Subject: Companion robot for home trials

We run trials with older people who live alone. We need a companion robot on wheels that stays in a flat for weeks, drives to its user, shows text on a touch screen of at least 14 inches, speaks, and carries small belongings. It needs no arm. It should show its mood without words, notice when it is stroked, and look like furniture. We expect to order five a year.

Rooms are crowded, so it may be 450 mm wide when it drives, and about 1,500 mm tall. Carers lift it into a car: 25 kg at most. Up to 2 kg of books and keys must be within reach from either side. It should manage 0.7 m/s, bevelled thresholds of 12.7 mm and ramps of 1 in 12, and run four hours at an average of 90 W. People will lean on the screen. 150 N anywhere on it, front edge included, must not throw the robot over. A stop button must cut all drives, and nothing may drop when power goes.

Our software is tied to these sensors: a face camera of 249 x 66 x 43 mm, two depth cameras of 180 x 38 x 25 mm, one looking down in front and one looking back, and a laser scanner of 60 x 60 x 86 mm that sees 270 degrees and must look out about 200 mm above the floor. Our docks have two flat, sprung contact strips, 48 and 65 mm above the floor, at 36 V.

A small robot workshop with two fitters will build it. There is no money for moulds or dies, and its plastics bureau takes nothing larger than 340 x 340 x 600 mm. Please aim for 15,000 euros each, parts and labour.

## Design

**What the flat and the screen decide**

A 15.6 inch touch monitor is 390 mm wide. With 5 mm a side for frame and play the body is 400 mm wide, which leaves 25 mm a side for wheels that stand proud under covers. The screen slopes 20 degrees, and its front edge is about 556 mm up, within reach of an armchair. The front leans forward 10 degrees, so feet fit under that edge. The price of the lean is leverage: the edge lies 208 mm ahead of the axle.

**Three points on the floor**

Two driven wheels and one rear castor always touch the floor. Four points would rock on uneven boards or need springing. The wheels are 170 mm in diameter, and their covers end 177 mm up, below the scanner's slot at 188 to 206 mm. A 200 mm wheel with the same cover margin would reach 207 mm and block the view. The hem is at 16 mm, clear of a 12.7 mm threshold.

**When someone leans on the front edge**

I estimate 26.4 kg (259 N), centred 91 mm behind the axle. A hand 203 mm ahead lifts the castor at 259 x 91 / 203 = 116 N, so 150 N does tip the robot forward. The 3.5 kg battery already sits 230 mm behind the axle. Over the axle instead, it would bring the centre about 30 mm forward and the limit down to 78 N.

Something must catch the robot. A fixed skid low enough to do so would strike thresholds. I use two hinged legs with 30 mm rollers, 92 mm ahead of the axle and 7.5 mm off the floor. Each leans 15 degrees past its dead centre, so a load from above locks it on its stop, while a threshold met going forwards folds it back. The robot comes to rest at about 5 degrees. There the hand gives 150 N x 0.155 m = 23 N m about the rollers, against 259 N x 0.155 m = 40 N m of weight. An actuator must lift the rollers over thresholds and ramp feet, and set them almost on the floor when the robot stands, where tipping takes 259 x 183 / 111 = 427 N. It may lift them only with nobody in reach, and springs must lower them when its power is cut; what lean they catch while lifted has to be worked out.

**Drives**

With 2 kg aboard, a 1 in 12 ramp takes 279 N x 0.083 = 23 N, or 1.0 N m a wheel. A threshold bevelled 1 in 2, with 197 N on the drive wheels, takes 197 x 0.447 x 0.085 / 2 = 3.7 N m a wheel. The bought 24 V gearmotors give 2.7 N m rated and 5 N m peak. At 110 rpm they would reach 0.98 m/s; I limit them to 0.8.

A wheel directly on the gearhead would load its 8 mm shaft sideways. I put the wheel on a 12 mm stainless axle in two 6001 bearings, held in a milled aluminium block. When a hand on the screen's corner lifts the castor, the nearer wheel carries about 250 N. Its centre is 18 mm outside a bearing pair 12 mm apart, so the outer bearing sees 250 x 30 / 12 = 625 N, against a static rating of about 2,360 N.

**A bolted frame around the scanner's view**

Laser-cut aluminium decks, 4 mm at the base and 3 mm above, are screwed to sawn 20 mm slotted posts. At five a year this needs no welding jig, and the slots take brackets at any height. The scanner stands 95 mm ahead of the axle. The nearest posts begin about 139 degrees from straight ahead, just outside its 135 degrees to either side. Its own two leads cross the scan plane behind it, at about 171 and 175 degrees on the left, next to the motors' leads. By the shorter way up, at 121 and 128 degrees, each would hide about 3 degrees.

The castor hangs under a folded 4 mm steel bridge, with the battery tray on top. The pack slides out through the rear door.

**A furniture skin without moulds**

Moulds are ruled out, and a printed body would exceed the chamber and cost more than cut sheet. The skin is therefore 4 mm ABS with a wood grain under clear coat: flat sides, and front and back bent in one direction over simple forms. Pieces that sheet can't form are sintered in PA12, chiefly tray rim, wheel covers, neck and head. The 400 mm rim is tipped up on a slant to fit the chamber.

The screen frame is routed plywood. It is screwed to the top deck and to brackets on the front panel. If the front panel took all 150 N at one corner, the nearer of its two glued brackets on the middle deck would carry 150 x 320 / 250 = 192 N over about 780 mm2, or 0.25 MPa, at which the bond of PA12 to ABS is to be tested.

A bent liner forms a compartment 229 mm long, open to both sides, for the 2 kg.

**Mast and nodding head**

The base can turn to face a person, so the head only tilts, 20 degrees up and 30 down. That saves a pan drive. The 249 mm face camera makes the head 266 mm wide.

The mast is a 30 x 3 mm aluminium tube clamped to the left post. A central mast would need a beam between the posts. A backward push at 1.3 m tips the whole robot over its castor at 259 x 0.197 / 1.3 = 39 N at most, so the mast sees 39 N x 0.69 m = 27 N m, about 18 MPa.

The head's weight gives an estimated 1.5 N m at worst, and the tilt servo is rated at 1.57. A tension spring takes all but about 0.5 N m, which the 345:1 gears should hold when power goes. At full nod it pulls with about 27 N. Hooks bent from its own 1.4 mm wire would see about 800 MPa, an estimated safety of only 1.2 in endless full strokes. It therefore has loose hooks of 2 mm wire in coned ends, which see about 160 MPa. A 688 and a 6804 bearing in the two sides of a milled fork carry the head, so the servo only turns it.

**Mood and touch**

Two fabric ears on polycarbonate hoops turn on small servos. An ear weighs 0.07 kg, centred about 93 mm from its axis: 0.06 N m against 0.1 rated. An eye display completes the face. Copper foils inside the rear door and a pressure-sensing cloth between tray and neck notice a stroking hand.

**Power, stop and leads**

The battery holds 25.6 V x 15 Ah = 384 Wh. One main board fuses and distributes it. Each of the stop button's two contacts drops its own relay, and either relay cuts all five drives. Leads from the decks to the head run inside the mast and leave through the knuckle beside the servo. Most body leads run behind the liner or through lined openings.

**Building and servicing**

The fitters build up the base plate with drives, castor, legs, scanner and contacts, then posts, middle deck and electronics, then mast, top deck, rim and skin. The head's carrier is filled on the bench and lowered onto the neck. Its pivot pin slides in by hand, so no press force passes through its bearing. The rear door, held by six thumb screws, gives access to the battery and computer.

**Check against the brief**

- Width 450 mm: met when driving. Fully spread ears reach about 530 mm, so on the move the controller must keep them within 30 degrees of upright, where they stay inside the wheels' width.
- Height: met, 1,500 mm, and 1 mm more during a nod.
- Mass 25 kg: missed, at an estimated 26.4 kg. Thumb screws hold door and strap, and the door's foils part at one plug, so carers take the pack out by hand and lift it separately: 26.4 - 3.5 = 22.9 kg. The changes still open may together add 2.1 kg at most, which weighing has to confirm. Whether you accept a lift in two parts is still to be asked.
- Screen, cameras and scan height (197 mm): met.
- 270 degree view: met. Posts and leads all stand outside its 135 degrees to either side.
- Dock contacts: heights met, and the charger takes 36 V. The collision strip below them stands 5 mm further out, so contact with your docks is to be tested. If their strips reach out less than that, the collision strip must be set back.
- 2 kg, from both sides: met by layout. The compartment's floor is 380 mm up, and its four glued brackets carry 20 / 4 = 5 N each.
- Speed: met, 0.8 m/s.
- Threshold, forwards: met on torque, but only with the motors' peak. The bevel also asks for a grip of 0.5 at the tyres. That and the folding of the legs are to be tested.
- Threshold, backwards: missed. The legs stay locked that way, and 12.7 mm under rollers that clear 7.5 lifts the drive wheels off the floor. The actuator must raise the legs first.
- Ramp: met on torque. At its foot the slope rises 7.4 mm under rollers that clear 7.5, so a worn tyre lets them touch unless the actuator lifts them; to be tested.
- Four hours: not shown. A new pack, fully drained, gives 384 / 90 = 4.3 h, with little left for an ageing battery: below 360 / 384 = 94% of its capacity it misses. A larger pack, or when to replace this one, has to be settled.
- Weeks in a flat: not shown. The dock refills the pack in 15 Ah / 5 A = 3 h or more; a long run has to follow.
- 150 N lean: met for a steady load with the rollers down, not yet shown with them lifted. Put on suddenly, 150 N gains 150 x 0.0187 - 259 x 0.0067 = 1.1 J before the rollers land, and I estimate that 0.8 J is enough to tip the robot. The actuator must close their 7.5 mm gap beforehand; to be tested.
- Stop button: met for the five drives. It must cut the legs' actuator too.
- Nothing drops: to be tested on the servos' gears.
- Speech (two 3 W loudspeakers in the head), mood, stroking and furniture look: provided; to be tested with users.
- 15,000 euros: not costed, which must be done before release. Flat skins, bolted decks and the absence of moulds serve it.

Weak spots: a push at head height tips the robot easily. A sprung joint must let mast and sail give way before that, in any direction; its force has to be worked out. There is no holding brake, so it can be pushed when off but may roll on a ramp. Each motor needs a brake that closes without power, with a hand release. The motors' ends stand only 24 mm apart, so the brakes' place has to be worked out. The tilt servo's current limit must stay set, or a long stall overheats its motor. The head board must therefore write the limit each time the servo gets power, after a stop too, and read it back before the head moves, and the servo's own thermal cut-out, at 70 degrees C, guards it too.

**Open points**

- The model below still lacks the legs' actuator with its springs, the sprung joint of mast and sail, and the motors' brakes.
- Each of them holds up its release.

design.py (build123d, millimetres) builds the pieces and their assembly, and ends with product, the parts list, where each made piece names the folder of its shop programs. Its other words: bodies: what moves as one, the first standing still; joins: how the copies of a body hold; joints: a tree, each at 0 in the pose drawn; holds_by: the pair that keeps a setting, or hand, or load; stops: copies that meet at the end of a range; rolls: how it runs on the floor; springs: their two ends; cables: drawn only; order: each copy with the way it comes from, and how far; show: about six seconds of the product at work; along: threaded on before the wire is fixed; carries: the load of its use; yearly: how many are made in a year; spec: the ratings, loads, sizes and flows of such a product; drives: what moves each axis; tools: tool points with their payload. Part 1 of 5:

FILE: design.py
"""Home companion robot. x forward, y to the robot's left, z up; the origin lies on the floor under the drive axle."""

import math
from functools import cache

from build123d import *


def sin(angle):
    return math.sin(math.radians(angle))


def cos(angle):
    return math.cos(math.radians(angle))


def tan(angle):
    return math.tan(math.radians(angle))


def pitched(x, z, angle):
    """A level plane at (x, z), tipped forward by angle."""
    return Plane((x, 0, z), (cos(angle), 0, -sin(angle)), (sin(angle), 0, cos(angle)))


UP = (Align.CENTER, Align.CENTER, Align.MIN)
DOWN = (Align.CENTER, Align.CENTER, Align.MAX)
SIDES = (-1, 1)  # right, left
FAR = 900  # longer than any piece
CLEAR = {2: 2.4, 3: 3.4, 4: 4.5, 5: 5.5, 8: 9}  # clearance holes; a tapped hole is drawn at its major diameter
SINK = {3: 6.72, 4: 8.96, 5: 11.2}  # countersinks for ISO 10642
PILOT = 2.3  # for 2.9 tapping screws in plastic
LEAD_HOLE, GROMMET = 20, (15, 23, 2)  # bore, outside, lip; a USB plug passes
STANDOFF_D = 4.2  # self-clinching standoff M3
CLINCH = {3: (4.2, 6.3, 1.5), 4: (5.4, 7.9, 2), 5: (6.4, 8.7, 2)}  # self-clinching nuts: hole, body, height
EDGE_LIP = 1.5  # of the rubber rings that line the cable ways

# Body: the front and the side seams lean forward; their x is given at floor level
HALF = 200
WALL = 4
GAP, PLAY = 0.3, 0.6  # at a seam; round what is pushed into a cut or routed opening
LEAN = 10
HEM_Z = 16
FRONT_X = 110
CORNER_R = 20
FRONT_SEAM_X = 86
CORNER_STRIPS = ((368, 284), (103, 150))  # middle and length
REAR_SEAM_X = -182
SLOT_END_X = -162
SLOT_Z = (188, 206)
HATCH_X = (-165, 70)
HATCH_Z = 377
HATCH_R = 30
LINER_T = 3
LINER_SCREW_X = (-42, 86)
GRILLE_Y, GRILLE_Z = 155, 553
FAN_SIZE, FAN_T, FAN_PITCH, FAN_BORE = 60, 15, 50, 57
GRILLE_SIZE, GRILLE_T = 68, 1
FRONT = pitched(FRONT_X, 0, LEAN)

# The back: a side radius and the angle that it turns through, then one large arc
BACK = (70, 39)
BACK_LEAN = 15
BACK_FLAT = 4.5  # between two radii
REAR = pitched(-82, 617, BACK_LEAN)
SKIRT = (74, 37)
SKIRT_Z = 86
SKIRT_X = REAR.origin.X - (REAR.origin.Z - SKIRT_Z) * tan(BACK_LEAN)
DOOR_CUP_Z, DOOR_CUP_D, DOOR_SCREW_Z, DOOR_SCREW_BACK = (192, 514), 20, 428, 14
DOOR_BAR_T, DOOR_GAP = 8, (2.3, 2)  # the gaps under and over the door let it tilt as it is drawn off
SPY_Z, SPY_SIZE, SPY_THROAT = 537, (130, 24), (104, 16)  # window of the rear camera, and its scoop at the lenses
CONTACT_Z, CONTACT_SLOT, CONTACT_W, CONTACT_T, CONTACT_PROUD = (48, 65), (100, 8.6), 90, 8, 1
CONTACT_X, CONTACT_SCREW_Y, CONTACT_BLOCK_T = -346, 20, 10
REAR_LEAD_X = -195  # a notch behind the rear strip takes its lead
STRIP_D, STRIP_PROUD, STRIP_DROP, FRONT_STRIP_L, STRIP_LEAD_Y, STRIP_LEAD_D = 8, 6, 4, 360, -152, 3.5  # collision strips
ELECTRODE, ELECTRODE_DROP, ELECTRODE_ANGLES = (50, 220, 0.2), 380, (-42, -18, 6, 30)
FOIL_PLUG, FOIL_PLUG_Z = (12, 16, 12), 296  # parts the electrodes' leads; on the back of the right long post

# Screen, rim and tray
SCREEN_SLOPE = 20
SCREEN = pitched(-45, 648, SCREEN_SLOPE)  # the glass's upper edge; x runs down the glass
TABLET = (260, 390, 14)
TABLET_R, TABLET_PICTURE = 6, (194, 345)
TABLET_SCREW_X, TABLET_SCREW_DROP, TABLET_PAD = (87, 173), 10, 0.4  # two screws in each side of the frame
FRAME_RIBS = (100, 22)  # pitch and width
FRAME_T, FRAME_RIM, FRAME_RAIL = 40, 5, 22
FRAME_SCREW_Y = 110
RIM_WALL, RIM_FLOOR, MAT_T = 7, 3, 3
RIM_SCREWS = ((-95, -150), (-172, -40), (-165, 50))
LEDGE_DROP, LEDGE_T = 8, 3
LEDGE_EDGE = ((-45, 152), (-70, 138), (-110, 138))
STOP_AT, KEY_AT, POWER_AT = (-22, 172), (-48, 170), (-69, 156)
SWITCH_HOLE = 16.4
STOP_HEAD, STOP_TRAVEL = (30, 14, 27), 4  # diameter, height, top
WEBCAM_AT, WEBCAM_D, WEBCAM_L, WEBCAM_RISE, WEBCAM_LEAD = (-70, 101), 16, 94, 33, (-92, 120)

BASE_Z, BASE_T = 20, 4
MID_Z, TOP_Z, DECK_T = 215, 611, 3
BASE_TOP, MID_TOP, TOP_TOP = BASE_Z + BASE_T, MID_Z + DECK_T, TOP_Z + DECK_T
DECK_HALF = 185
POST = 20  # slotted profile 20 x 20, slot 6
POST_LIP = 1.8
SHORT_POSTS = [(x, s * y) for x, y in ((-50, 108), (-200, 135)) for s in SIDES]
LONG_X, LONG_Y = -135, 112
LONG_POSTS = [(LONG_X, s * LONG_Y) for s in SIDES]
ANGLE_LEG, ANGLE_T, ANGLE_HOLE = 28, 4.5, 18
BRACKET_FOOT, BRACKET_REACH, FRONT_REACH = 6, 32, 18
BRACKET_Y = HALF - WALL - BRACKET_REACH
BASE_BRACKET_X, MID_BRACKET_X, SKIRT_BRACKET_X, FRONT_BRACKET_Y = -120, (-95, 70), -203, {BASE_TOP: 65, MID_TOP: 125}
BATTERY, BATTERY_X = (150, 181, 95), -230  # over the castor, against the overhanging screen; it slides out through the door
TRAY_T, TRAY_WALL, TRAY_RAIL, TRAY_PLAY, TRAY_SCREWS = 5, 4, 30, 0.5, (56, 104)
STRAP_T, STRAP_W, STRAP_Z, STRAP_SCREW = 3, 24, 18, 196
PAD_T, PAD_SQUEEZE = 3, 1
SCANNER_X, SCANNER_SIZE, SCANNER_H, SCANNER_EYE = 95, 60, 86, 62.5  # SICK TiM
SCANNER_Z = sum(SLOT_Z) / 2 - SCANNER_EYE
SCANNER_HOLES = [(s * 22, z) for s in SIDES for z in (12, 36)]
SCANNER_FEET = [(85, s * 20) for s in SIDES]
XTION, XTION_PITCH = (38, 180, 25), 40  # ASUS Xtion without its foot
SPY_X, SHELF_T = -198, 2
PC, PC_AT, PC_VESA = (117, 112, 52), (-228, 30), 75
PC_PITCH, PC_ROW, PC_PLUG = (23, 14), 13, 40  # of its sockets; height of the lowest row; length of a plug
SOCKETS = {"USB": (13.2, 5.8), "HDMI": (15, 5.8), "RJ45": (12, 11), "terminal": (12.5, 7.5)}
PC_SOCKETS = {  # kind, column from the right, row from below
    "CAN": ("terminal", 0, 0), "scanner": ("RJ45", 1, 0), "inertial sensor": ("USB", 2, 0), "gateway": ("USB", 3, 0),
    "rear camera": ("USB", 0, 1), "webcam": ("USB", 1, 1), "touch": ("USB", 2, 1), "monitor": ("HDMI", 3, 1),
    "eye": ("HDMI", 1, 2), "chin camera": ("USB", 2, 2), "Kinect": ("USB", 3, 2),
}
PC_JACKS, PC_JACK_Z = {"supply": -10, "sound": 10, "microphone": 30}, 28  # along its left side
MAIN_BOARD, MAIN_AT, MAIN_HOLES, MAIN_RISE = (140, 190), (-15, -55), (130, 180), 10
MODULES = {"12 V converter": ((-5, 110), (60, 90, 30)), "Charger": ((-231, -70), (110, 60, 30))}
MODULE_EAR = 12
IMU_AT, IMU, GATEWAY_AT, GATEWAY = (-62, 62), (36, 24, 10), (92, 95), (40, 56, 16)
MID_WINDOWS, MID_WINDOW = ((-112, -22), (-112, -76), (-112, 32)), (24, 44, 8)  # cable ways, all outside the scanner's view
HARNESS_Z, HARNESS_LOOP = (440, 405), (20, 18)  # cable clips on the left post; bore, and how far beside the screw
BOARD_T = 2
MAIN_PLUGS = {
    "battery": (-58, -66), "charger": (-40, -87), "left motor": (-60, 48), "right motor": (-60, 10), "converter": (50, 85), "head": (-50, 87), "computer": (28, 87.5),
    "Kinect": (-27, 89), "tablet": (-17, 89), "scanner": (-7, 89), "left fan": (3, 89), "right fan": (13, 89),
    "CAN": (64, 40), "stop": (64, 24), "power": (64, 9), "electrodes": (64, -6), "front strip": (64, -19), "rear strip": (64, -30), "key": (62, -74),
}

# Wheel covers
AXLE_Z = 85
WHEEL_D, WHEEL_W, WHEEL_Y, TYRE_T = 170, 30, 203, 10
TYRE_BOND = 0.1  # room for the adhesive, on the diameter
WHEEL_RIM, WHEEL_WEB, WHEEL_HUB_D, WHEEL_RECESS = 4, 5, 30, (22, 6)
WHEEL_HOLES = (6, 44, 36)  # count, radius, diameter
COVER_R, COVER_PROUD, COVER_EDGE, COVER_WALL, COVER_FOOT, COVER_TOE = 92, 25, 10, 3, 67, 4
COVER_Z = HEM_Z  # level with the hem, to clear a threshold of 12.7
COVER_SCREW, COVER_LUG_W, HEM_NOTCH = (61.5, 176), 10, (82, 7)  # the notch: how far ahead it ends, and its height
ARCH_R, GUARD_ANGLE = 89.5, 65  # the guard reaches so far to each side of the top
BLOCK_Y, BLOCK_L, BLOCK_W = 147, 42, 54
BLOCK_RELIEF, BLOCK_SHOULDER_D = (42, 20), 24
BLOCK_FEET = [(s * 18, y) for s in SIDES for y in (10, 28)]
MOTOR_PLATE_T, MOTOR_PLATE_PITCH, RETAINER_T, RETAINER_PITCH = 4, 40, 2, 30
MOTOR_D, MOTOR_GEAR, MOTOR_CAN, MOTOR_ENCODER, MOTOR_BOSS, MOTOR_PCD = 42, 50, 67, 14, 25, 32
MOTOR_SHAFT, MOTOR_SHAFT_L, MOTOR_FLAT = 8, 22, 7
WHEEL_BEARING = (12, 17.1, 28, 8)  # 6001: bore, inner ring, outside, width
SPACER_L, SPACER_BORE, SPACER_D, OUTER_SPACER_D = 4, 12.1, 16.5, 27.9
SEAT_L = 2 * WHEEL_BEARING[3] + SPACER_L
AXLE_D, AXLE_HEAD_D, AXLE_SHOULDER_L, AXLE_HEAD_L, AXLE_BORE_L, AXLE_L, AXLE_THREAD_L = 12, 19, 1, 20, 17.5, 42.5, 14
WHEEL_BORE, HUB_KEYWAY = 12.02, 7.8
KEY, KEY_DEPTH, KEY_MID = (4, 16), 2.5, 33.5  # DIN 6885 A 4 x 4 x 16
SET_SCREWS_BACK = (15.5, 7.5)
CASTOR_X, CASTOR_H, CASTOR_D, CASTOR_TRAIL, CASTOR_HOLES, CASTOR_ROOM = -258, 100, 75, 30, (61.5, 51.5), 70
BRIDGE_W, BRIDGE_SPAN, BRIDGE_FEET = 84, 148, (56, 188)
TRAY_Z = CASTOR_H + BASE_T

# Two legs behind the front skirt catch the robot when it is leant on. Each stands past its dead centre, so a load from above
# locks it on its stop, while a threshold folds it back and the wheels keep the floor. All of it
ROLLER_X, ROLLER_Y, ROLLER_CLEAR = 92, 120, 7.5  # clears the foot of a ramp of 1 in 12
ROLLER_D, ROLLER_W, ROLLER_HUB = 30, 9, (8.5, 10.4)
TIP_L, TIP_LEAN, TIP_FOLD, TIP_W, TIP_HUB_R, TIP_FOOT_R = 40, 15, 65, 20.4, 9, 7.5
TIP_NOSE, TIP_LUG, TIP_HEEL_R, TIP_SLOT = (35, 21), (35, 22), 16, 8  # angle of the stop face and reach; angle that the lugs span and reach
TIP_PIVOT = Vector(ROLLER_X - TIP_L * sin(TIP_LEAN), 0, ROLLER_CLEAR + ROLLER_D / 2 + TIP_L * cos(TIP_LEAN))
TIP_PIN = (6, 30, 5, 9.5, 10, 4.5)  # shoulder screw: diameter, length, thread and its length, head's diameter and height
TIP_SPAN, TIP_BRACKET_X, TIP_FOOT_W, TIP_NOTCH_X = 21, (-20, 24), 60, 33
TIP_SCREWS = [(x, s * 24) for x in (-12, 16) for s in SIDES]
TIP_HOOK, TIP_HOOK_D = (15.5, 5.5), 3
TIP_SPRING = (0.6, 6, 28, 27, 33)  # wire, outside, coils, free and fitted length

# Mast, sail and neck
MAST_X, MAST_Y, MAST_D, MAST_WALL, MAST_Z = -100, 86, 30, 3, (518, 1130)
MAST_GROOVE, MAST_BORE = (6, 1), 30.04  # the clamps' bore
CLAMP_Z, CLAMP_T, CLAMP_R, CLAMP_EAR, CLAMP_SLIT, CLAMP_FOOT = (520, 597), 14, 20, (18, 34), 3, 14.5  # the upper one is flush with the post's top
CLAMP_SCREW_Y, LEAD_IN = -26, 1
MAST_PIN, MAST_PIN_SEAT = (4, 8), (4.1, 4)  # a dowel in the mast drops into a notch of the upper clamp, and sets height and heading
SAIL_APEX = SCREEN.to_local_coords(Vector(-115, 95, 1222))
SAIL_FOOT, SAIL_TOP, SAIL_SLACK, YOKE_TOP = 0.998, 0.28, 0.003, 0.2  # how far the cone has shrunk there
SAIL_T, SAIL_INSET, SAIL_EDGE = 0.5, 1, -10
HEM_TURN, HEM_START, HEM_BEND, HEM_LAP, HEM_SPLAY, SAIL_SEAM = 225, 22, 1, 6, 16, 10
ARRAY_SIZES = (0.42, 0.3)  # the pressure array lies between these sizes of the cone
SAIL_WHITE = ((260, 958), (15, 958), (-112, 775), (-55, 640), (260, 640))  # seen from the front; the rest is sensor cloth
WIRE_D, WIRE_BEND, STAY_GRIP = 4, 6, 12
CLIP_ANGLES, CLIP_ARM, CLIP_BARB = (-42, -20, 0, 20, 42), (8, 2), 0.8
NECK_ROWS = ((1036, 36, 36, 17), (1060, 41, 45, 17), (1085, 49, 62, 15), (1112, 54, 73, 11), (1136, 54, 74, 10), (1162, 54, 74, 10))  # z, depth, width, corner
NECK_WALL, NECK_SCREW_Z, NECK_LOW_SCREW_Z, NECK_SCREW_SEAT = 2, 1121, 1043, 22.5
DRUM_R, DRUM_W = 27, 51
MIC_AT, MIC_TIE_Z = (42, 1017), 1029  # angle about the mast, height
COLLAR_T, COLLAR_W, COLLAR_Y, COLLAR_SLIT, COLLAR_SCREW_Y = 34, 38, (-19.5, 27), 4, 21
COLLAR_ROOF, COLLAR_EAR_T = 3, 15  # the roof rests on the mast's end; the left cheek stands on the ear
COLLAR_Z = MAST_Z[1] + COLLAR_ROOF - COLLAR_T
FORK_Z = COLLAR_Z + COLLAR_EAR_T
FORK_T, FORK_SCREWS = 6, [(s * 14.5, z) for s in SIDES for z in (5, 14.5)]
FORK_BORE, FORK_SINK = 13, (4.5, 3)
TILT_BEARING, HORN_BEARING = (8, 10.6, 16, 5), (20, 23.8, 32, 7)  # 688 and 6804: these two carry the head, and the servo only turns it
HORN_BEARING_SEAT = HORN_BEARING[2] - 0.02
NECK_CHEEK_T, NECK_CHEEK_BORE, NECK_CHEEK_SINK = 8, 29, (6, 2)
HORN_COLLAR_D, HORN_SPIGOT, LEG_SPIGOT = 23, (6, 1.5), (6, 1)  # spigots: the hole's diameter, and length
SPIGOT_PLAY = 0.05
PIN_FLANGE, PIN_PILOT_D, PIN_SCREW_PITCH = (26, 2.5), 10, 17
PIN_SEAT_D = TILT_BEARING[0] - 0.03  # slides into the 688, which floats; the 6804 locates the head
TILT_STOP_R, TILT_STOP_D, TILT_STOP_REACH = 21, 7, 25  # a screw's head under the axis, between two horns of the left leg
SPRING_POST, SPRING_EYE = (42, 82), (72, 30)  # radius and angle on the neck; x and z in the head
SPRING_Y, SPRING_BOSS_R, SPRING_EYE_D = 102, 5, 3.1
SPRING_POSTS = {"neck": (4, 6, 3, 7, 7, 3), "head": (4, 12, 3, 7, 7, 3)}  # shoulder screws, as TIP_PIN
# Its ends are coned over loose hooks of 2 mm wire; hooks bent from its own wire would tire
TILT_SPRING = (1.4, 16, 20, 52, 5)  # wire, outside, working coils, free length, initial tension in N; it leaves 0.5 N m of the head's 1.5 to the servo
TILT_SERVO, TILT_SERVO_AXIS, TILT_HORN, TILT_PCD = (24.7, 45.2, 35), 10.1, (20, 2.5), 14
TILT_SERVO_HOLES = [(s * 10.25, y) for s in SIDES for y in (-8.3, -32.75)]
LEG_T, LEG_SPAN, LEG_R, LEG_FLANGE, WEB_X = 3, 54, 16, 18, (-14, 24)  # the head stands on two legs
WEB_SCREWS = [(x, MAST_Y + s * 21) for x in (-8, 18) for s in SIDES]
WEB_WINDOW_X, WEB_WINDOW = 7, (22, 30, 6)  # cable way
FORK_Y = MAST_Y + COLLAR_Y[0]
HORN_Y = FORK_Y + TILT_SERVO[2] + TILT_HORN[1]
NECK_CHEEK_Y = HORN_Y + GAP

# Head, in a frame on the tilt axis
TILT_Z, HEAD_PITCH = 1191, 3
TILT_RANGE, EAR_RANGE = (20, 30), (-20, 70)  # up and down; inward and outward
HEAD = Location((MAST_X, 0, TILT_Z), (0, HEAD_PITCH, 0))
HEAD_Y, HEAD_FLOOR, HEAD_WALL = (-143, 123), 9, 2.5
HUMP_R = 98
HUMP_Y = HEAD_Y[1] - HUMP_R
FACE_X, BACK_X, PLATE_T = 88, -28, 3
HEAD_ROWS = ((BACK_X + PLATE_T, 92, 121), (20, 118, 127), (60, 131, 130), (FACE_X, 134, 131))  # x, hump's centre, shoulder
CHIN = 24
CHEEK_R, CHEEK_T, NECK_W = 28, 4, NECK_ROWS[-1][2]
SIDE_SLOTS = (4, 11, 62, 87, 40, 4)  # count, pitch, x, z, length, width
TOP_SLOTS = ((14, -18, 24), (3, -36, 10), (-8, -56, 16), (-16, -128, -8), (14, 62, 90), (3, 72, 104), (-8, 88, 114), (-17, 102, 119))  # x, from y, to y
SHELL_SCREWS = ((-136, 16), (-135, 115), (HUMP_Y, 183), (111, 119))
SHELL_HOLE, SHELL_SINK = 3.8, (7, 1.5)  # wide holes with flat seats take up what two sintered pieces differ by
KINECT, KINECT_Y, SHELF_Z = (66, 249, 43), -10, 66
KINECT_SCREW_X = 52
EYE, EYE_Z, EYE_MODULE = (108, 65), 163, (121, 76, 6)
FACE_LINES = (46, 56)
CHIN_Y, CHIN_WINDOW, CHIN_FEET, CHIN_PLATE = -28, (150, 19), 14, (254, 29, 1)
CHEEK_SEAM = (-4, 36, 0.6)  # x, top and width of the seam in the left side
CARRIER_T, CARRIER_TOP = 2, 150
CARRIER_SCREWS = ((-118, 80), (-118, 108), (92, 108), (HUMP_Y, 132))
SPEAKER_AT, SPEAKER_SIZE, SPEAKER_PITCH, SPEAKER_CUT = [(8, HUMP_Y + s * 23) for s in SIDES], 40, 33, 37
HEAD_BOARD, HEAD_BOARD_AT, HEAD_HOLES, HEAD_BOARD_RISE = (100, 56), (-8, 98), (92, 40), 8
HEAD_PLUGS = {
    "supply": (42, 0), "tilt": (2, -21), "sail": (-24, -23), "eye": (-36, -22), "sound": (-45, 0),
    "left ear": (12, 24), "right ear": (2, 24), "left speaker": (-26, 24), "right speaker": (-35, 24),
}
EAR_SERVO, EAR_SERVO_AXIS, EAR_HORN, EAR_PCD = (34, 20, 23), 9.5, (16, 3), 12
EAR_SERVO_HOLES = [(x, s * 8) for x in (7.5, -22.5) for s in SIDES]
EAR_AXES = {-1: (-85, 85), 1: (70, 85)}
EAR_X = {-1: -30.5, 1: -36.5}  # the hoop's front face
EAR_T, EAR_HOOP, EAR_SPINE, EAR_HUB_D, EAR_SPIGOT, CLOTH_T, EAR_BINDING = 3, 4, 60, 17, (5, 2), 0.5, 10
EAR_OUTLINES = {
    -1: ((-46, 270), (-83, 257), (-112, 224), (-136, 164), (-147, 104), (-136, 60), (-90, 38), (-38, 64), (4, 115), (22, 165), (5, 222), (-15, 253)),
    1: ((63, 307), (22, 289), (0, 254), (-16, 230), (-44, 205), (-66, 168), (-52, 126), (-12, 84), (32, 50), (80, 38), (117, 64), (130, 122), (128, 196), (118, 245), (97, 289)),
}
HOOD_X, HOOD_Y, HOOD_Z = -43, (-122, 123), 14  # the cover behind the ears
HOOD_ROWS = ((HOOD_X, 0), (-49, 0.5), (-53, 7), (-56, 22))  # x, inset
HOOD_HUMP, HOOD_SHOULDER, HOOD_WALL = 82, 112, 2.5
HOOD_SCREWS, HOOD_SLITS = ((-35, 24), (10, 24)), ((20, 32), 1.5, 12)  # y of each slit, width, height


def leaning(x, z):
    """Where a line that leans with the body, and meets the floor at x, is at height z."""
    return x + z * tan(LEAN)


def under_frame(x0):
    """Where that line meets the underside of the screen frame, as (x, z)."""
    under = SCREEN.offset(-FRAME_T).origin
    z = (under.Z - (x0 - under.X) * tan(SCREEN_SLOPE)) / (1 + tan(LEAN) * tan(SCREEN_SLOPE))
    return leaning(x0, z), z


def at(point, way=(0, 0, 1), x_dir=None):
    """A place whose z points along way."""
    return Plane(origin=point, x_dir=x_dir, z_dir=way).location


def across(x):
    """The upright plane at x, with y and z as its axes."""
    return Plane.YZ.offset(x)


def seen_from(place, plane):
    """One of the three main planes of a place."""
    return Plane(place * plane.location)


def back_radii(shape):
    """The large radius of the back, and how far its centre lies ahead of where the side ends."""
    side_r, turn = shape
    big_r = side_r + (HALF - side_r - BACK_FLAT * sin(turn)) / cos(turn)
    return big_r, (big_r - side_r) * sin(turn) - BACK_FLAT * cos(turn)


def back_points(shape, inset=0.0, size=1.0):
    """The left half of the back's outline: start, middle and end of the side radius, start of the large arc, and its middle."""
    (side_r, turn), (big_r, ahead) = shape, back_radii(shape)
    small = [(-(side_r * size - inset) * sin(a), (HALF - side_r) * size + (side_r * size - inset) * cos(a)) for a in (0, turn / 2, turn)]
    return small + [(ahead * size - (big_r * size - inset) * sin(a), (big_r * size - inset) * cos(a)) for a in (turn, 90)]


def back_plan(shape, reach, inset=0.0, size=1.0):
    """The D of the body's plan: round behind x = 0, straight up to x = reach."""
    left = back_points(shape, inset, size)
    with BuildSketch() as plan:
        with BuildLine():
            for s in SIDES:
                a, b, c, d = [(x, s * y) for x, y in left[:4]]
                Line((reach, a[1]), a)
                ThreePointArc(a, b, c)
                Line(c, d)
            ThreePointArc(left[3], left[4], (left[3][0], -left[3][1]))
            Line((reach, left[0][1]), (reach, -left[0][1]))
        make_face()
    return plan.sketch


def front_plan(reach, inset=0.0):
    """The front with its two round corners, at x = 0, running back by reach."""
    with BuildSketch() as plan:
        with Locations((-inset, 0)):
            Rectangle(reach, 2 * (HALF - inset), align=(Align.MAX, Align.CENTER))
        fillet(plan.vertices().group_by(Axis.X)[-1], CORNER_R - inset)
    return plan.sketch


def outline(points, radii=()):
    """A polygon; radii lists (corner's number, radius)."""
    turn = sum(a[0] * b[1] - b[0] * a[1] for a, b in zip(points, [*points[1:], points[0]]))
    with BuildSketch() as shape:
        Polygon(*(points if turn > 0 else points[::-1]), align=None)
        for corner, radius in radii:
            fillet(shape.vertices().sort_by_distance((*points[corner], 0))[0], radius)
    return shape.sketch


def folded(points, t, radius=None):
    """The section of a folded sheet: one face runs through points, and the sheet lies to their left. The inner radius is t, unless given."""
    radius, spots = radius or t, [Vector(*p) for p in points]
    ways = [(b - a).normalized() for a, b in zip(spots, spots[1:])]
    lefts = [Vector(-w.Y, w.X) for w in ways]
    shifts = [lefts[0], *((a + b) / (1 + a.dot(b)) for a, b in zip(lefts, lefts[1:])), lefts[-1]]
    other = [((p + t * n).X, (p + t * n).Y) for p, n in zip(spots, shifts)]
    radii = []
    for k, (a, b) in enumerate(zip(ways, ways[1:]), 1):
        turns_left = a.cross(b).Z > 0
        radii += [(k, radius + t * turns_left), (2 * len(points) - 1 - k, radius + t * (not turns_left))]
    return outline([*points, *other[::-1]], radii)


def hat(span, rise, reach, t):
    """The section of a strap that stands on two feet: span and rise inside, reach to the end of a foot."""
    half = span / 2
    return folded([(-reach, 0), (-half, 0), (-half, rise), (half, rise), (half, 0), (reach, 0)], t)


def skin(form, axis, ends):
    """A panel bent over the faces of form that run along axis; ends tells the cut faces from them."""
    faces = [f for f in form.faces() if abs(f.normal_at().dot(axis)) < 1e-4 and not ends(f)]
    return Solid.thicken(Shell(faces), -WALL)


def radial_slot(radius, length, width):
    """A slot that goes squarely through a panel bent about z, behind the axis."""
    turn = math.degrees(math.asin((length - width) / 2 / radius))
    with BuildPart() as slot:
        with BuildSketch(seen_from(Rot(0, 0, -turn), Plane.XZ)), Locations((-radius, 0)):
            Rectangle(3 * WALL, width)
        revolve(axis=Axis.Z, revolution_arc=2 * turn)
        with Locations(*[Rot(0, 0, s * turn) * across(-radius).location for s in SIDES]):
            Cylinder(width / 2, 3 * WALL)
    return slot.part


def head_outline(hump_z, shoulder_z, inset=0.0, sides=HEAD_Y, floor=HEAD_FLOOR):
    """The lopsided outline of the head, as (y, z): a round hump on the left and a shoulder on the right."""
    right, left, low, radius = sides[0] + inset, sides[1] - inset, floor + inset, HUMP_R - inset
    slope, corner, hollow = 10, max(10 - inset, 2), 45 + inset
    shoulder = shoulder_z - inset / cos(slope) + inset * tan(slope)
    with BuildSketch() as shape:
        with BuildLine():
            Polyline((HUMP_Y, shoulder + (HUMP_Y - right) * tan(slope)), (right, shoulder), (right, low), (left, low), (left, hump_z), close=True)
        make_face()
        with Locations((HUMP_Y, hump_z)):
            Circle(radius)
        with BuildLine():
            Polyline((right, low), (left, low), (left, low - HUMP_R), (right, low - HUMP_R), close=True)
        make_face(mode=Mode.SUBTRACT)
        fillet([v for v in shape.vertices() if right + 1 < v.X < HUMP_Y and v.Y > shoulder], hollow)
        fillet([v for v in shape.vertices() if abs(v.X - right) < 1e-3 and v.Y > low + 1], corner)
        fillet([v for v in shape.vertices() if abs(v.Y - low) < 1e-3], max(4 - inset, 1))
    return shape.sketch


SAIL_START = SCREEN.to_local_coords(Axis(REAR.origin, REAR.z_dir).intersect(SCREEN)).X  # where the rim begins to curve
SAIL_LEAN = {s: math.degrees(math.atan2(HALF - SAIL_INSET - s * SAIL_APEX.Y, SAIL_APEX.Z)) for s in SIDES}  # of its two sides
HEM_R = WIRE_D / 2 + SAIL_T
STAY_INSET = {s: SAIL_INSET + WIRE_D / 2 * tan(lean) + HEM_R / cos(lean) for s, lean in SAIL_LEAN.items()}
WIRE_INSET, WIRE_SHIFT = (STAY_INSET[-1] + STAY_INSET[1]) / 2, (STAY_INSET[-1] - STAY_INSET[1]) / 2


def on_cone(x, y, size):
    """Where a point of the sail's foot has gone when the cone has shrunk to size, in the screen's frame."""
    return Vector(x, y, 0) * size + SAIL_APEX * (1 - size)


def sail_cone(low, high, inset=0.0, ahead=0.0):
    """The cone of the sail between two sizes (1 on the rim, 0 at the apex), inset from the cloth's outside; ahead lengthens it past the front edge."""
    with BuildPart() as cone:
        for size in (low, high):
            with BuildSketch(SCREEN.location * Pos(on_cone(SAIL_START, 0, size))):
                add(back_plan(BACK, (SAIL_EDGE - SAIL_START) * size + ahead, SAIL_INSET * size + inset, size))
        loft(ruled=True)
    return cone.part


def hem(side):
    """The foot of a stay's axis, in the screen's frame: z runs up the stay, and x points to where the cloth meets it."""
    foot, out = Vector(SAIL_EDGE, side * (HALF - SAIL_INSET), 0), Vector(0, side * cos(SAIL_LEAN[side]), sin(SAIL_LEAN[side]))
    return Plane(foot - out * HEM_R, out, SAIL_APEX - foot)


def stay(side):
    """Foot and head of the centre line of one stay, in the screen's frame."""
    line = hem(side)
    return [line.origin + line.z_dir * ((z - line.origin.Z) / line.z_dir.Z) for z in (WIRE_D / 2, SAIL_APEX.Z * (1 - SAIL_TOP) + STAY_GRIP)]


def neck_body(inset=0.0):
    """The neck from the mast to the knuckle, about the mast's axis."""
    with BuildPart() as body:
        for z, depth, width, corner in NECK_ROWS:
            with BuildSketch(Plane.XY.offset(z)):
                RectangleRounded(depth - 2 * inset, width - 2 * inset, corner - inset)
        loft()
    return body.part


def ear_plan(side, inset=0.0):
    """The leaf of an ear, about its axis: two tangent arcs from each point of its outline to the next."""
    curve = Edge.make_spline([Vector(*p) - Vector(*EAR_AXES[side]) for p in EAR_OUTLINES[side]], periodic=True)
    spots = [Vector(*p) - Vector(*EAR_AXES[side]) for p in EAR_OUTLINES[side]]
    ways = [curve.tangent_at(p) for p in spots]
    with BuildSketch() as leaf:
        with BuildLine():
            for k in range(len(spots)):
                a, b, u, v = spots[k - 1], spots[k], ways[k - 1], ways[k]
                along, bend = (b - a).dot(u + v), 2 - 2 * u.dot(v)
                arm = (math.sqrt(along**2 + bend * (b - a).length ** 2) - along) / bend
                middle, way = (a + b + (u - v) * arm) / 2, (b - a - (u + v) * arm).normalized()
                a, middle, b = (p + Vector(0, 0, inset).cross(w) for p, w in ((a, u), (middle, way), (b, v)))
                TangentArc(a, middle, tangent=u)
                TangentArc(middle, b, tangent=way)
        make_face()
    return leaf.sketch


# Places that several pieces share
WALL_X = FRONT_X - WALL / cos(LEAN)  # the inside of the front, at floor level
MOTOR_Y = BLOCK_Y - MOTOR_PLATE_T
SEAT_Y = BLOCK_Y + BLOCK_L - SEAT_L
KEYWAY = Plane((0, AXLE_D / 2 - KEY_DEPTH, KEY_MID), (0, 0, 1), (0, 1, 0))  # its floor, on the axle
HUB_Y = BLOCK_Y + BLOCK_L + SPACER_L
FRAME_FRONT = SCREEN.to_local_coords(Vector(under_frame(WALL_X)[0], 0, under_frame(WALL_X)[1])).X  # inside of the front, under the frame
FRAME_SCREWS = [(x, s * FRAME_SCREW_Y) for x in (11, FRAME_FRONT - FRONT_REACH) for s in SIDES]
LIP_X = SCREEN.offset(-FRAME_T).origin.X - (TOP_TOP - SCREEN.offset(-FRAME_T).origin.Z) / tan(SCREEN_SLOPE)  # where the top deck bends under the frame
DOOR_SCREWS = [(leaning(REAR_SEAM_X, z) - DOOR_SCREW_BACK, z) for z in (*DOOR_CUP_Z, DOOR_SCREW_Z)]
GRILLES = [at((leaning(HATCH_X[0], GRILLE_Z), s * GRILLE_Y, GRILLE_Z), FRONT.x_dir, (0, 1, 0)) for s in SIDES]  # on the liner's outside
FAN_HOLES = list(GridLocations(FAN_PITCH, FAN_PITCH, 2, 2).local_locations)
CHIN_PLANE = Plane((FACE_X - CHIN / 2, CHIN_Y, HEAD_FLOOR + CHIN / 2), (1, 0, -1), (1, 0, 1))  # x looks out of the chin
CHIN_CAMERA = CHIN_PLANE.location * Pos(-HEAD_WALL - 0.7 - XTION[0] / 2, 0, -XTION[2] / 2)
CARRIER_X = BACK_X + PLATE_T + CARRIER_T  # the inside of the carrier's back
EAR_SERVOS = {s: at((CARRIER_X, *EAR_AXES[s]), (-1, 0, 0), (0, s, 0)) for s in SIDES}
ELECTRODE_R = back_radii(BACK)[0] - WALL
MID_BRACKET_SCREWS = [(x, s * BRACKET_Y) for x in MID_BRACKET_X for s in SIDES] + [(leaning(WALL_X, MID_TOP) - FRONT_REACH, s * FRONT_BRACKET_Y[MID_TOP]) for s in SIDES]
ANGLE_FEET = [(x - POST / 2 - ANGLE_HOLE, y) for x, y in LONG_POSTS]
TABLET_SCREWS = [at((x, s * HALF, -TABLET_SCREW_DROP), (0, s, 0)) for s in SIDES for x in TABLET_SCREW_X]  # in the screen's frame
CHIN_SCREWS = [(4, CHIN_Y + s * CHIN_FEET) for s in SIDES]
EAR_HUB_L = {s: CARRIER_X - EAR_HORN[1] - EAR_X[s] for s in SIDES}
MODULE_SCREWS = [(x, y + s * (size[1] + MODULE_EAR) / 2) for (x, y), size in MODULES.values() for s in SIDES]


# ---------------------------------------------------------------- chassis


def make_base_plate():
    with BuildPart() as plate:
        with BuildSketch() as plan:
            with Locations((SKIRT_X, 0)):
                add(back_plan(SKIRT, leaning(WALL_X, BASE_Z) - 2 - SKIRT_X, WALL + 2))
            Rectangle(FAR, 2 * DECK_HALF, mode=Mode.INTERSECT)
            fillet(plan.vertices().group_by(Axis.X)[-1], 10)
            with Locations((CASTOR_X, 0)):
                Circle(CASTOR_ROOM, mode=Mode.SUBTRACT)
            with Locations(*[(TIP_NOTCH_X, s * ROLLER_Y) for s in SIDES]):  # the anti-tip legs swing here
                RectangleRounded(ROLLER_X, TIP_SPAN + PLAY, 4, align=(Align.MIN, Align.CENTER), mode=Mode.SUBTRACT)
        extrude(amount=BASE_T)
        with Locations(*SHORT_POSTS, *LONG_POSTS, *[(x, s * (BLOCK_Y + y)) for x, y in BLOCK_FEET for s in SIDES]):
            Hole(CLEAR[5] / 2)
        with Locations((CASTOR_X, 0)), GridLocations(*BRIDGE_FEET, 2, 2):
            Hole(4 / 2)
        with Locations(*[(TIP_PIVOT.X, s * ROLLER_Y) for s in SIDES]), Locations(*TIP_SCREWS):
            Hole(4 / 2)
        with GridLocations(2 * COVER_SCREW[0], 2 * COVER_SCREW[1], 2, 2):
            Hole(3 / 2)
        with Locations(*SCANNER_FEET, *[(x, s * BRACKET_Y) for x in (BASE_BRACKET_X, SKIRT_BRACKET_X) for s in SIDES]):
            Hole(CLEAR[4] / 2)
        with Locations(*[(leaning(WALL_X, BASE_TOP) - FRONT_REACH, s * FRONT_BRACKET_Y[BASE_TOP]) for s in SIDES]):
            Hole(CLEAR[4] / 2)
        with Locations(*[(CONTACT_X + CONTACT_BLOCK_T / 2, s * 30) for s in SIDES]):
            Hole(CLEAR[3] / 2)
    return plate.part


def make_middle_deck():
    front = leaning(WALL_X, MID_Z) - 2
    with BuildPart() as deck:
        with BuildSketch():
            add(outline([(front, DECK_HALF), (-205, DECK_HALF), (-295, 80), (-295, -80), (-205, -DECK_HALF), (front, -DECK_HALF)], [(0, 10), (1, 40), (2, 40), (3, 40), (4, 40), (5, 10)]))
            with Locations(*LONG_POSTS):
                RectangleRounded(POST + 0.6, POST + 0.6, 1, mode=Mode.SUBTRACT)
            with Locations((SCANNER_X, 0)):
                RectangleRounded(SCANNER_SIZE + 4, SCANNER_SIZE + 4, 6, mode=Mode.SUBTRACT)
            with Locations(*MID_WINDOWS):
                RectangleRounded(*MID_WINDOW, mode=Mode.SUBTRACT)
        extrude(amount=DECK_T)
        with Locations(*SHORT_POSTS):
            Hole(CLEAR[5] / 2)
        with Locations(*ANGLE_FEET):
            Hole(CLINCH[5][0] / 2)
        with Locations(PC_AT), GridLocations(PC_VESA, PC_VESA, 2, 2):  # VESA 75
            Hole(CLEAR[4] / 2)
        with Locations(MAIN_AT), GridLocations(*MAIN_HOLES, 2, 2):
            Hole(STANDOFF_D / 2)
        with Locations(*MODULE_SCREWS, *MID_BRACKET_SCREWS):
            Hole(CLINCH[4][0] / 2)
    return deck.part


def make_top_deck():
    """Carries the rim; its lip runs under the screen frame."""
    lip = 30
    with BuildPart() as deck:
        with BuildSketch(Plane.XZ):
            add(folded([(LIP_X + lip * cos(SCREEN_SLOPE), TOP_TOP - lip * sin(SCREEN_SLOPE)), (LIP_X, TOP_TOP), (-250, TOP_TOP)], DECK_T))
        extrude(amount=DECK_HALF, both=True)
        with BuildSketch(Plane.XY.offset(TOP_TOP)):
            with Locations((REAR.origin.X, 0)):
                add(back_plan(SKIRT, 60, WALL + 4))
        extrude(amount=-lip, mode=Mode.INTERSECT)
        with BuildSketch(Plane.XY.offset(TOP_TOP)):  # way for the switches' leads
            with Locations((-60, DECK_HALF)):
                RectangleRounded(120, 90, 8)
        extrude(amount=-lip, mode=Mode.SUBTRACT)
        with Locations(Plane.XY.offset(TOP_TOP)):
            with Locations((MAST_X, MAST_Y)):
                Hole(MAST_D / 2 + 0.5)
            with Locations(*LONG_POSTS):
                Hole(CLEAR[5] / 2)
            with Locations(*RIM_SCREWS):
                Hole(3 / 2)
            with Locations(WEBCAM_LEAD):
                Hole(LEAD_HOLE / 2)
        with Locations(SCREEN.offset(-FRAME_T)), Locations(*FRAME_SCREWS[:2]):
            Hole(CLINCH[4][0] / 2)
    return deck.part


def post_section():
    with BuildSketch() as section:
        RectangleRounded(POST, POST, 1.5)
        mouth, lip, floor = 3.1, POST / 2 - POST_LIP, 3.9
        half = [(POST / 2 + 1, mouth), (lip, mouth), (lip, 5.5), (6.6, 5.5), (floor, 2.8)]
        with PolarLocations(0, 4):
            add(outline(half + [(x, -y) for x, y in half[::-1]]), mode=Mode.SUBTRACT)
        Circle(4.2 / 2, mode=Mode.SUBTRACT)
    return section.sketch


def post(length):
    with BuildPart() as upright:
        extrude(post_section(), amount=length)
        with Locations((0, 0, 0), (0, 0, length)):
            Cylinder(5 / 2, 2 * 15, mode=Mode.SUBTRACT)  # M5 in both ends
    return upright.part


def make_short_post():
    return post(MID_Z - BASE_TOP)


def make_long_post():
    return post(TOP_Z - BASE_TOP)


def make_castor_bridge():
    with BuildPart() as bridge:
        with BuildSketch(Plane.YZ):
            add(hat(BRIDGE_SPAN, CASTOR_H - BASE_TOP, BRIDGE_FEET[1] / 2 + 10, BASE_T))
        extrude(amount=BRIDGE_W / 2, both=True)
        with GridLocations(*CASTOR_HOLES, 2, 2):
            Hole(CLEAR[8] / 2)
        with GridLocations(*BRIDGE_FEET, 2, 2):
            Hole(CLEAR[4] / 2)
        with GridLocations(*TRAY_SCREWS, 2, 2):
            Hole(4 / 2)
    return bridge.part


TRAY_BACK = -BATTERY[0] / 2 - PAD_T + PAD_SQUEEZE


def make_battery_tray():
    """Drawn under the battery's middle. The floor hides the castor's screw heads, so the pack slides in level."""
    front, half = BATTERY[0] / 2, BATTERY[1] / 2 + TRAY_PLAY
    with BuildPart() as tray:
        with Locations((TRAY_BACK, 0)):
            Box(front + TRAY_WALL - TRAY_BACK, 2 * (half + TRAY_WALL), TRAY_T + TRAY_RAIL, align=(Align.MIN, Align.CENTER, Align.MIN))
        fillet(tray.edges().filter_by(Axis.Z).group_by(Axis.X)[-1], TRAY_WALL)
        with BuildSketch(across(TRAY_BACK)), Locations((0, STRAP_Z)), GridLocations(STRAP_SCREW, 0, 2, 1):
            Circle(6)
        extrude(amount=14)
        with BuildSketch(Plane.XY.offset(TRAY_T)):  # the rails flare toward the door
            left = [(front, half), (TRAY_BACK + 6, half), (TRAY_BACK, half + 1.5)]
            add(outline(left + [(x, -y) for x, y in left[::-1]]))
        extrude(amount=TRAY_RAIL, mode=Mode.SUBTRACT)
        with BuildSketch():
            with Locations((front / 2 + 8, 0)), GridLocations(0, half - 4, 1, 2):
                RectangleRounded(front / 2, half - 20, 8)
        extrude(amount=TRAY_T, mode=Mode.SUBTRACT)
        with Locations((CASTOR_X - BATTERY_X, 0, TRAY_T)):
            with GridLocations(*CASTOR_HOLES, 2, 2):
                Hole(8)
            with GridLocations(*TRAY_SCREWS, 2, 2):
                CounterSinkHole(CLEAR[4] / 2, SINK[4] / 2, TRAY_T, 90)
        with Locations(across(TRAY_BACK)), Locations((0, STRAP_Z)), GridLocations(STRAP_SCREW, 0, 2, 1):
            Hole(5 / 2, depth=10)  # M4 inserts
    return tray.part


def make_battery_strap():
    """Lies across the open end of the tray."""
    with BuildPart() as strap:
        with BuildSketch():
            RectangleRounded(STRAP_SCREW + 14, STRAP_W, 6)
            with GridLocations(STRAP_SCREW, 0, 2, 1):
                Circle(CLEAR[4] / 2, mode=Mode.SUBTRACT)
        extrude(amount=STRAP_T)
    return strap.part


def make_battery_pad():
    with BuildPart() as pad:
        with BuildSketch():
            RectangleRounded(BATTERY[1] - 20, STRAP_W - 6, 3)
        extrude(amount=PAD_T)
    return pad.part


def sector(start, end, inner, outer):
    """A piece of a ring with straight sides, between two angles."""
    return outline([(r * cos(a), r * sin(a)) for r, a in ((inner, start), (outer, start), (outer, (start + end) / 2), (outer, end), (inner, end))])


ROLLER_AXLE = at((TIP_L * sin(TIP_LEAN), 0, -TIP_L * cos(TIP_LEAN)), (0, 1, 0))
TIP_ANCHOR = (TIP_HOOK[0], TIP_HOOK[1] + TIP_SPRING[4])


def make_anti_tip_leg():
    """Drawn about its pivot. The nose meets the bracket's lugs when it stands, the heel when it is folded."""
    foot, heel = ROLLER_AXLE.position, TIP_NOSE[0] + TIP_LUG[0] + TIP_FOLD
    with BuildPart() as leg:
        with BuildSketch(Plane.XZ):
            Circle(TIP_HUB_R)
            with Locations((foot.X / 2, foot.Z / 2)):
                SlotCenterToCenter(TIP_L, 2 * TIP_FOOT_R, rotation=TIP_LEAN - 90)
            add(outline([(0, 0), (0, -2 * TIP_HUB_R), (TIP_NOSE[1], 0), (TIP_NOSE[1] * cos(TIP_NOSE[0]), TIP_NOSE[1] * sin(TIP_NOSE[0]))]))
            add(outline([(0, 0), (TIP_HEEL_R * cos(heel), TIP_HEEL_R * sin(heel)), (-TIP_HEEL_R, 4), (0, -2 * TIP_HUB_R)]))
        extrude(amount=TIP_W / 2, both=True)
        with Locations((TIP_HUB_R, 0, TIP_NOSE[1])):  # the spring lies between two prongs
            Box(TIP_NOSE[1], TIP_SLOT, TIP_L, align=(Align.MIN, Align.CENTER, Align.MAX), mode=Mode.SUBTRACT)
        with Locations(Plane.XZ):
            Hole((TIP_PIN[0] + GAP) / 2)
            with Locations(TIP_HOOK):
                Cylinder(TIP_HOOK_D / 2, TIP_W)
        with Locations(ROLLER_AXLE):
            Cylinder(ROLLER_D / 2 + 1.5, ROLLER_HUB[1], mode=Mode.SUBTRACT)
            Cylinder(6 / 2, TIP_W, align=DOWN, mode=Mode.SUBTRACT)  # M5 insert
            with Locations((0, 0, TIP_W / 2)):
                CounterSinkHole(5.2 / 2, SINK[5] / 2, TIP_W / 2, 90)
    return leg.part


def make_anti_tip_bracket():
    """Drawn about the leg's pivot."""
    (back, front), low, top = TIP_BRACKET_X, BASE_TOP - TIP_PIVOT.Z, TIP_ANCHOR[1] + 8
    with BuildPart() as stand:
        with BuildSketch(Plane.XZ):
            add(outline([(back, low), (front, low), (front, top), (TIP_ANCHOR[0] - 8, top), (back, 6)], [(2, 4), (3, 6), (4, 12)]))
        extrude(amount=TIP_PIN[1] / 2, both=True)
        with BuildSketch(Plane.XY.offset(low)), Locations(((back + front) / 2, 0)):
            RectangleRounded(front - back, TIP_FOOT_W, 5)
        extrude(amount=BRACKET_FOOT)
        Box(FAR, TIP_SPAN, FAR, mode=Mode.SUBTRACT)
        extrude(Plane.XZ * sector(TIP_NOSE[0], TIP_NOSE[0] + TIP_LUG[0], TIP_HUB_R + 1, TIP_LUG[1]), amount=TIP_SPAN / 2, both=True)
        Box(FAR, TIP_SLOT, FAR, mode=Mode.SUBTRACT)
        with Locations((front, 0, low + TIP_L)):  # ties the two walls together
            Box(2, TIP_SPAN, TIP_ANCHOR[1] - low - TIP_L, align=(Align.MAX, Align.CENTER, Align.MIN))
        with Locations(Plane.XZ):
            Hole((TIP_PIN[0] + 0.2) / 2)
            with Locations(TIP_ANCHOR):
                Cylinder(TIP_HOOK_D / 2, TIP_SPAN)
        with Locations(*[(x, y, low) for x, y in TIP_SCREWS]):
            Hole(CLEAR[4] / 2)
    return stand.part


def make_anti_tip_spring():
    wire, outside, _, _, fitted = TIP_SPRING
    return ring(outside - 2 * wire, outside, fitted)


def make_scanner_bracket():
    back = SCANNER_X - SCANNER_SIZE / 2
    with BuildPart() as bracket:
        with BuildSketch(Plane.XZ):
            add(folded([(back, SCANNER_Z + 46), (back, BASE_TOP + DECK_T), (SCANNER_X + 3, BASE_TOP + DECK_T)][::-1], DECK_T))
        extrude(amount=SCANNER_SIZE / 2 + 2, both=True)
        with Locations(*[(x, y, BASE_TOP) for x, y in SCANNER_FEET]):
            Hole(CLINCH[4][0] / 2)
        with Locations(across(back)), Locations(*[(y, SCANNER_Z + z) for y, z in SCANNER_HOLES]):
            Hole(CLEAR[3] / 2, depth=2 * DECK_T)
    return bracket.part

def make_camera_shelf():
    """Braces the long posts and carries the rear camera."""
    back, top = LONG_X - POST / 2, SPY_Z - XTION[2] / 2
    with BuildPart() as shelf:
        with BuildSketch(Plane.XZ):
            add(folded([(back, top - 45), (back, top), (SPY_X - 10, top)], SHELF_T))
        extrude(amount=LONG_Y + POST / 2, both=True)
        with BuildSketch(Plane.XY.offset(top)):  # corners cut back to clear the door
            for s in SIDES:
                add(outline([(back - 15, s * (LONG_Y + POST)), (back - 15, s * (LONG_Y + POST / 2)), (SPY_X - 10, s * 45), (SPY_X - 20, s * 45), (SPY_X - 20, s * (LONG_Y + POST))]))
        extrude(amount=-SHELF_T, mode=Mode.SUBTRACT)
        with Locations(*[(SPY_X, s * XTION_PITCH / 2, top) for s in SIDES]):
            Hole(CLEAR[3] / 2)
        with Locations(across(back)), Locations(*[(y, top - 28) for x, y in LONG_POSTS]):
            Hole(CLEAR[5] / 2)
    return shelf.part


def make_contact_block():
    """Holds the two charging contacts in the slots of the skirt."""
    with BuildPart() as block:
        Box(CONTACT_BLOCK_T, CONTACT_W, CONTACT_Z[1] + 9 - BASE_TOP, align=(Align.MIN, Align.CENTER, Align.MIN))
        chamfer(block.edges().filter_by(Axis.Z), 1)
        with Locations(*[(CONTACT_BLOCK_T / 2, s * 30) for s in SIDES]):
            Hole(PILOT / 2, depth=11)
        with Locations((0, 0, sum(CONTACT_Z) / 2 - BASE_TOP)):  # a rib sets the contacts apart
            Box(3, CONTACT_W - 2, CONTACT_Z[1] - CONTACT_Z[0] - CONTACT_T - GAP, align=(Align.MAX, Align.CENTER, Align.CENTER))
        with Locations(across(0)):
            with Locations(*[(s * CONTACT_SCREW_Y, z - BASE_TOP) for z in CONTACT_Z for s in SIDES]):
                Hole(CLEAR[3] / 2)
            with Locations(*[(0, z - BASE_TOP) for z in CONTACT_Z]):  # the lead is soldered to the contact through here
                Hole(3.5)
    return block.part


def make_charging_contact():
    """Its edge follows the skirt and stands just proud of it; x = 0 lies on the block."""
    radius, ahead = back_radii(SKIRT)
    with BuildPart() as contact:
        with BuildSketch() as plan:
            with Locations((SKIRT_X + ahead - CONTACT_X, 0)):
                Circle(radius + CONTACT_PROUD)
            Rectangle(FAR, CONTACT_W, align=(Align.MAX, Align.CENTER), mode=Mode.INTERSECT)
            fillet(plan.vertices(), 1.5)
        extrude(amount=CONTACT_T / 2, both=True)
        with Locations(across(0)), GridLocations(2 * CONTACT_SCREW_Y, 0, 2, 1):
            Hole(3 / 2, depth=8)
    return contact.part


def board(size, holes):
    with BuildPart() as bare:
        with BuildSketch():
            Rectangle(*size)
            with GridLocations(*holes, 2, 2):
                Circle(3.2 / 2, mode=Mode.SUBTRACT)
        extrude(amount=BOARD_T)
    return bare.part


def make_main_board():
    return board(MAIN_BOARD, MAIN_HOLES)


def make_head_board():
    return board(HEAD_BOARD, HEAD_HOLES)


# ---------------------------------------------------------------- wheel drives: z runs outward along the axle, y is up


def make_drive_block():
    with BuildPart() as block:
        with BuildSketch():
            with Locations((0, BASE_TOP - AXLE_Z)):
                Rectangle(BLOCK_W, AXLE_Z - BASE_TOP + BLOCK_W / 2, align=(Align.CENTER, Align.MIN))
            Circle(BLOCK_SHOULDER_D / 2, mode=Mode.SUBTRACT)
        extrude(amount=BLOCK_L)
        Cylinder(BLOCK_RELIEF[0] / 2, BLOCK_RELIEF[1], align=UP, mode=Mode.SUBTRACT)
        with GridLocations(MOTOR_PLATE_PITCH, MOTOR_PLATE_PITCH, 2, 2):
            Hole(4 / 2, depth=10)
        with Locations((0, 0, BLOCK_L)):
            Cylinder(WHEEL_BEARING[2] / 2, SEAT_L, align=DOWN, mode=Mode.SUBTRACT)  # H7 seat for two 6001
            with Locations((0, 0, -0.5)):
                Cone(WHEEL_BEARING[2] / 2, WHEEL_BEARING[2] / 2 + 0.5, 0.5, align=UP, mode=Mode.SUBTRACT)
            with GridLocations(RETAINER_PITCH, RETAINER_PITCH, 2, 2):
                Hole(3 / 2, depth=8)
        with Locations(*[at((x, BASE_TOP - AXLE_Z, z), (0, -1, 0)) for x, z in BLOCK_FEET]):
            Hole(5 / 2, depth=12)
        with Locations(*[at((0, BLOCK_W / 2, SEAT_Y - BLOCK_Y - back), (0, 1, 0)) for back in SET_SCREWS_BACK]):  # reach the axle's set screws
            Hole(6 / 2, depth=10)
    return block.part


def make_motor_plate():
    with BuildPart() as plate:
        with BuildSketch():
            RectangleRounded(BLOCK_W, BLOCK_W, 4)
            Circle(MOTOR_BOSS / 2 + 0.1, mode=Mode.SUBTRACT)
            with PolarLocations(MOTOR_PCD / 2, 4):
                Circle(CLEAR[4] / 2, mode=Mode.SUBTRACT)
            with GridLocations(MOTOR_PLATE_PITCH, MOTOR_PLATE_PITCH, 2, 2):
                Circle(CLEAR[4] / 2, mode=Mode.SUBTRACT)
        extrude(amount=MOTOR_PLATE_T)
    return plate.part


def make_bearing_retainer():
    with BuildPart() as retainer:
        with BuildSketch():
            RectangleRounded(RETAINER_PITCH + 12, RETAINER_PITCH + 12, 6)
            Circle(BLOCK_SHOULDER_D / 2, mode=Mode.SUBTRACT)
            with GridLocations(RETAINER_PITCH, RETAINER_PITCH, 2, 2):
                Circle(CLEAR[3] / 2, mode=Mode.SUBTRACT)
        extrude(amount=RETAINER_T)
    return retainer.part


def make_axle():
    """z = 0 is the shoulder that bears on the inner bearing. The head takes the gearmotor's shaft."""
    with BuildPart() as axle:
        Cylinder(SPACER_D / 2, AXLE_SHOULDER_L, align=DOWN)
        with Locations((0, 0, -AXLE_SHOULDER_L)):
            Cylinder(AXLE_HEAD_D / 2, AXLE_HEAD_L - AXLE_SHOULDER_L, align=DOWN)
        Cylinder(AXLE_D / 2, AXLE_L, align=UP)
        chamfer([axle.edges().sort_by(Axis.Z)[k] for k in (0, -1)], 0.5)
        with Locations((0, 0, -AXLE_HEAD_L)):
            Cylinder(MOTOR_SHAFT / 2, AXLE_BORE_L, align=UP, mode=Mode.SUBTRACT)
        with Locations((0, 0, AXLE_L)):
            Hole(5 / 2, depth=AXLE_THREAD_L)
        with Locations(*[at((0, AXLE_HEAD_D / 2, -back), (0, 1, 0)) for back in SET_SCREWS_BACK]):  # both bear on the shaft's flat
            Hole(5 / 2, depth=AXLE_HEAD_D / 2)
        with BuildSketch(KEYWAY):
            SlotOverall(KEY[1], KEY[0])
        extrude(amount=KEY[0], mode=Mode.SUBTRACT)
    return axle.part


def ring(bore, outside, length):
    with BuildPart() as sleeve:
        with BuildSketch():
            Circle(outside / 2)
            Circle(bore / 2, mode=Mode.SUBTRACT)
        extrude(amount=length)
    return sleeve.part


def make_inner_spacer():
    return ring(SPACER_BORE, SPACER_D, SPACER_L)


def make_outer_spacer():
    return ring(BLOCK_SHOULDER_D, OUTER_SPACER_D, SPACER_L)


def make_wheel_centre():
    """z = 0 is the inner edge of the rim."""
    rim_r, (count, radius, hole) = WHEEL_D / 2 - TYRE_T, WHEEL_HOLES
    with BuildPart() as wheel:
        Cylinder(rim_r, WHEEL_W, align=UP)
        chamfer(wheel.edges().filter_by(GeomType.CIRCLE), 0.5)
        Cylinder(rim_r - WHEEL_RIM, WHEEL_W - WHEEL_WEB, align=UP, mode=Mode.SUBTRACT)
        with Locations((0, 0, WHEEL_W)):
            Cylinder(WHEEL_HUB_D / 2, WHEEL_Y + WHEEL_W / 2 - HUB_Y, align=DOWN)
            Cylinder(WHEEL_RECESS[0] / 2, WHEEL_RECESS[1], align=DOWN, mode=Mode.SUBTRACT)
        Hole(WHEEL_BORE / 2)
        with PolarLocations(radius, count):
            Hole(hole / 2)
        Box(HUB_KEYWAY, KEY[0], WHEEL_W, align=(Align.MIN, Align.CENTER, Align.MIN), mode=Mode.SUBTRACT)
    return wheel.part


def make_wheel_cover():
    """z = 0 lies on the side panel. Two flat lugs pass the tyre and are screwed to the base plate, flush with the hem."""
    low, thick = COVER_Z - AXLE_Z, BASE_Z - COVER_Z
    with BuildPart() as cover:
        for inset, mode in ((0, Mode.ADD), (COVER_WALL, Mode.SUBTRACT)):
            with BuildPart(mode=mode) as drum:
                Cylinder(COVER_R - inset, COVER_PROUD - inset, align=UP)
                fillet(drum.edges().sort_by(Axis.Z)[-1], COVER_EDGE - inset)
            with BuildPart(mode=mode) as foot:
                with Locations((0, low - inset)):
                    Box(2 * (COVER_FOOT - inset), 24, COVER_PROUD - inset, align=(Align.CENTER, Align.MIN, Align.MIN))
                fillet(foot.edges().filter_by(Axis.Y).group_by(Axis.Z)[-1], COVER_EDGE - inset)
        split(bisect_by=Plane((0, low, 0), z_dir=(0, 1, 0)))
        lugs = [at((s * COVER_SCREW[0], low, COVER_SCREW[1] - HALF), (0, -1, 0), (0, 0, 1)) for s in SIDES]
        with Locations(*lugs):
            with Locations((-6, 0)):
                Box(HALF - COVER_SCREW[1] + 6 + COVER_PROUD - COVER_EDGE, COVER_LUG_W, thick, align=(Align.MIN, Align.CENTER, Align.MAX))
            CounterSinkHole(CLEAR[3] / 2, SINK[3] / 2, thick, 90)
        for s in SIDES:  # the toes ride up what they meet
            split(bisect_by=Plane((s * (COVER_FOOT - COVER_TOE / 2), low, 0), z_dir=(-s, 1, 0)))
        for outside, length in ((COVER_R - 1, 2), (ARCH_R - 0.5, WHEEL_Y - WHEEL_W / 2 - 1 - HALF)):  # a guard keeps fingers in the scanner's slot off the tyre
            with BuildSketch():
                Circle(outside)
                Circle(ARCH_R - 2, mode=Mode.SUBTRACT)
                add(sector(90 - GUARD_ANGLE, 90 + GUARD_ANGLE, COVER_R / 2, 2 * COVER_R), mode=Mode.INTERSECT)
            extrude(amount=length)
    return cover.part
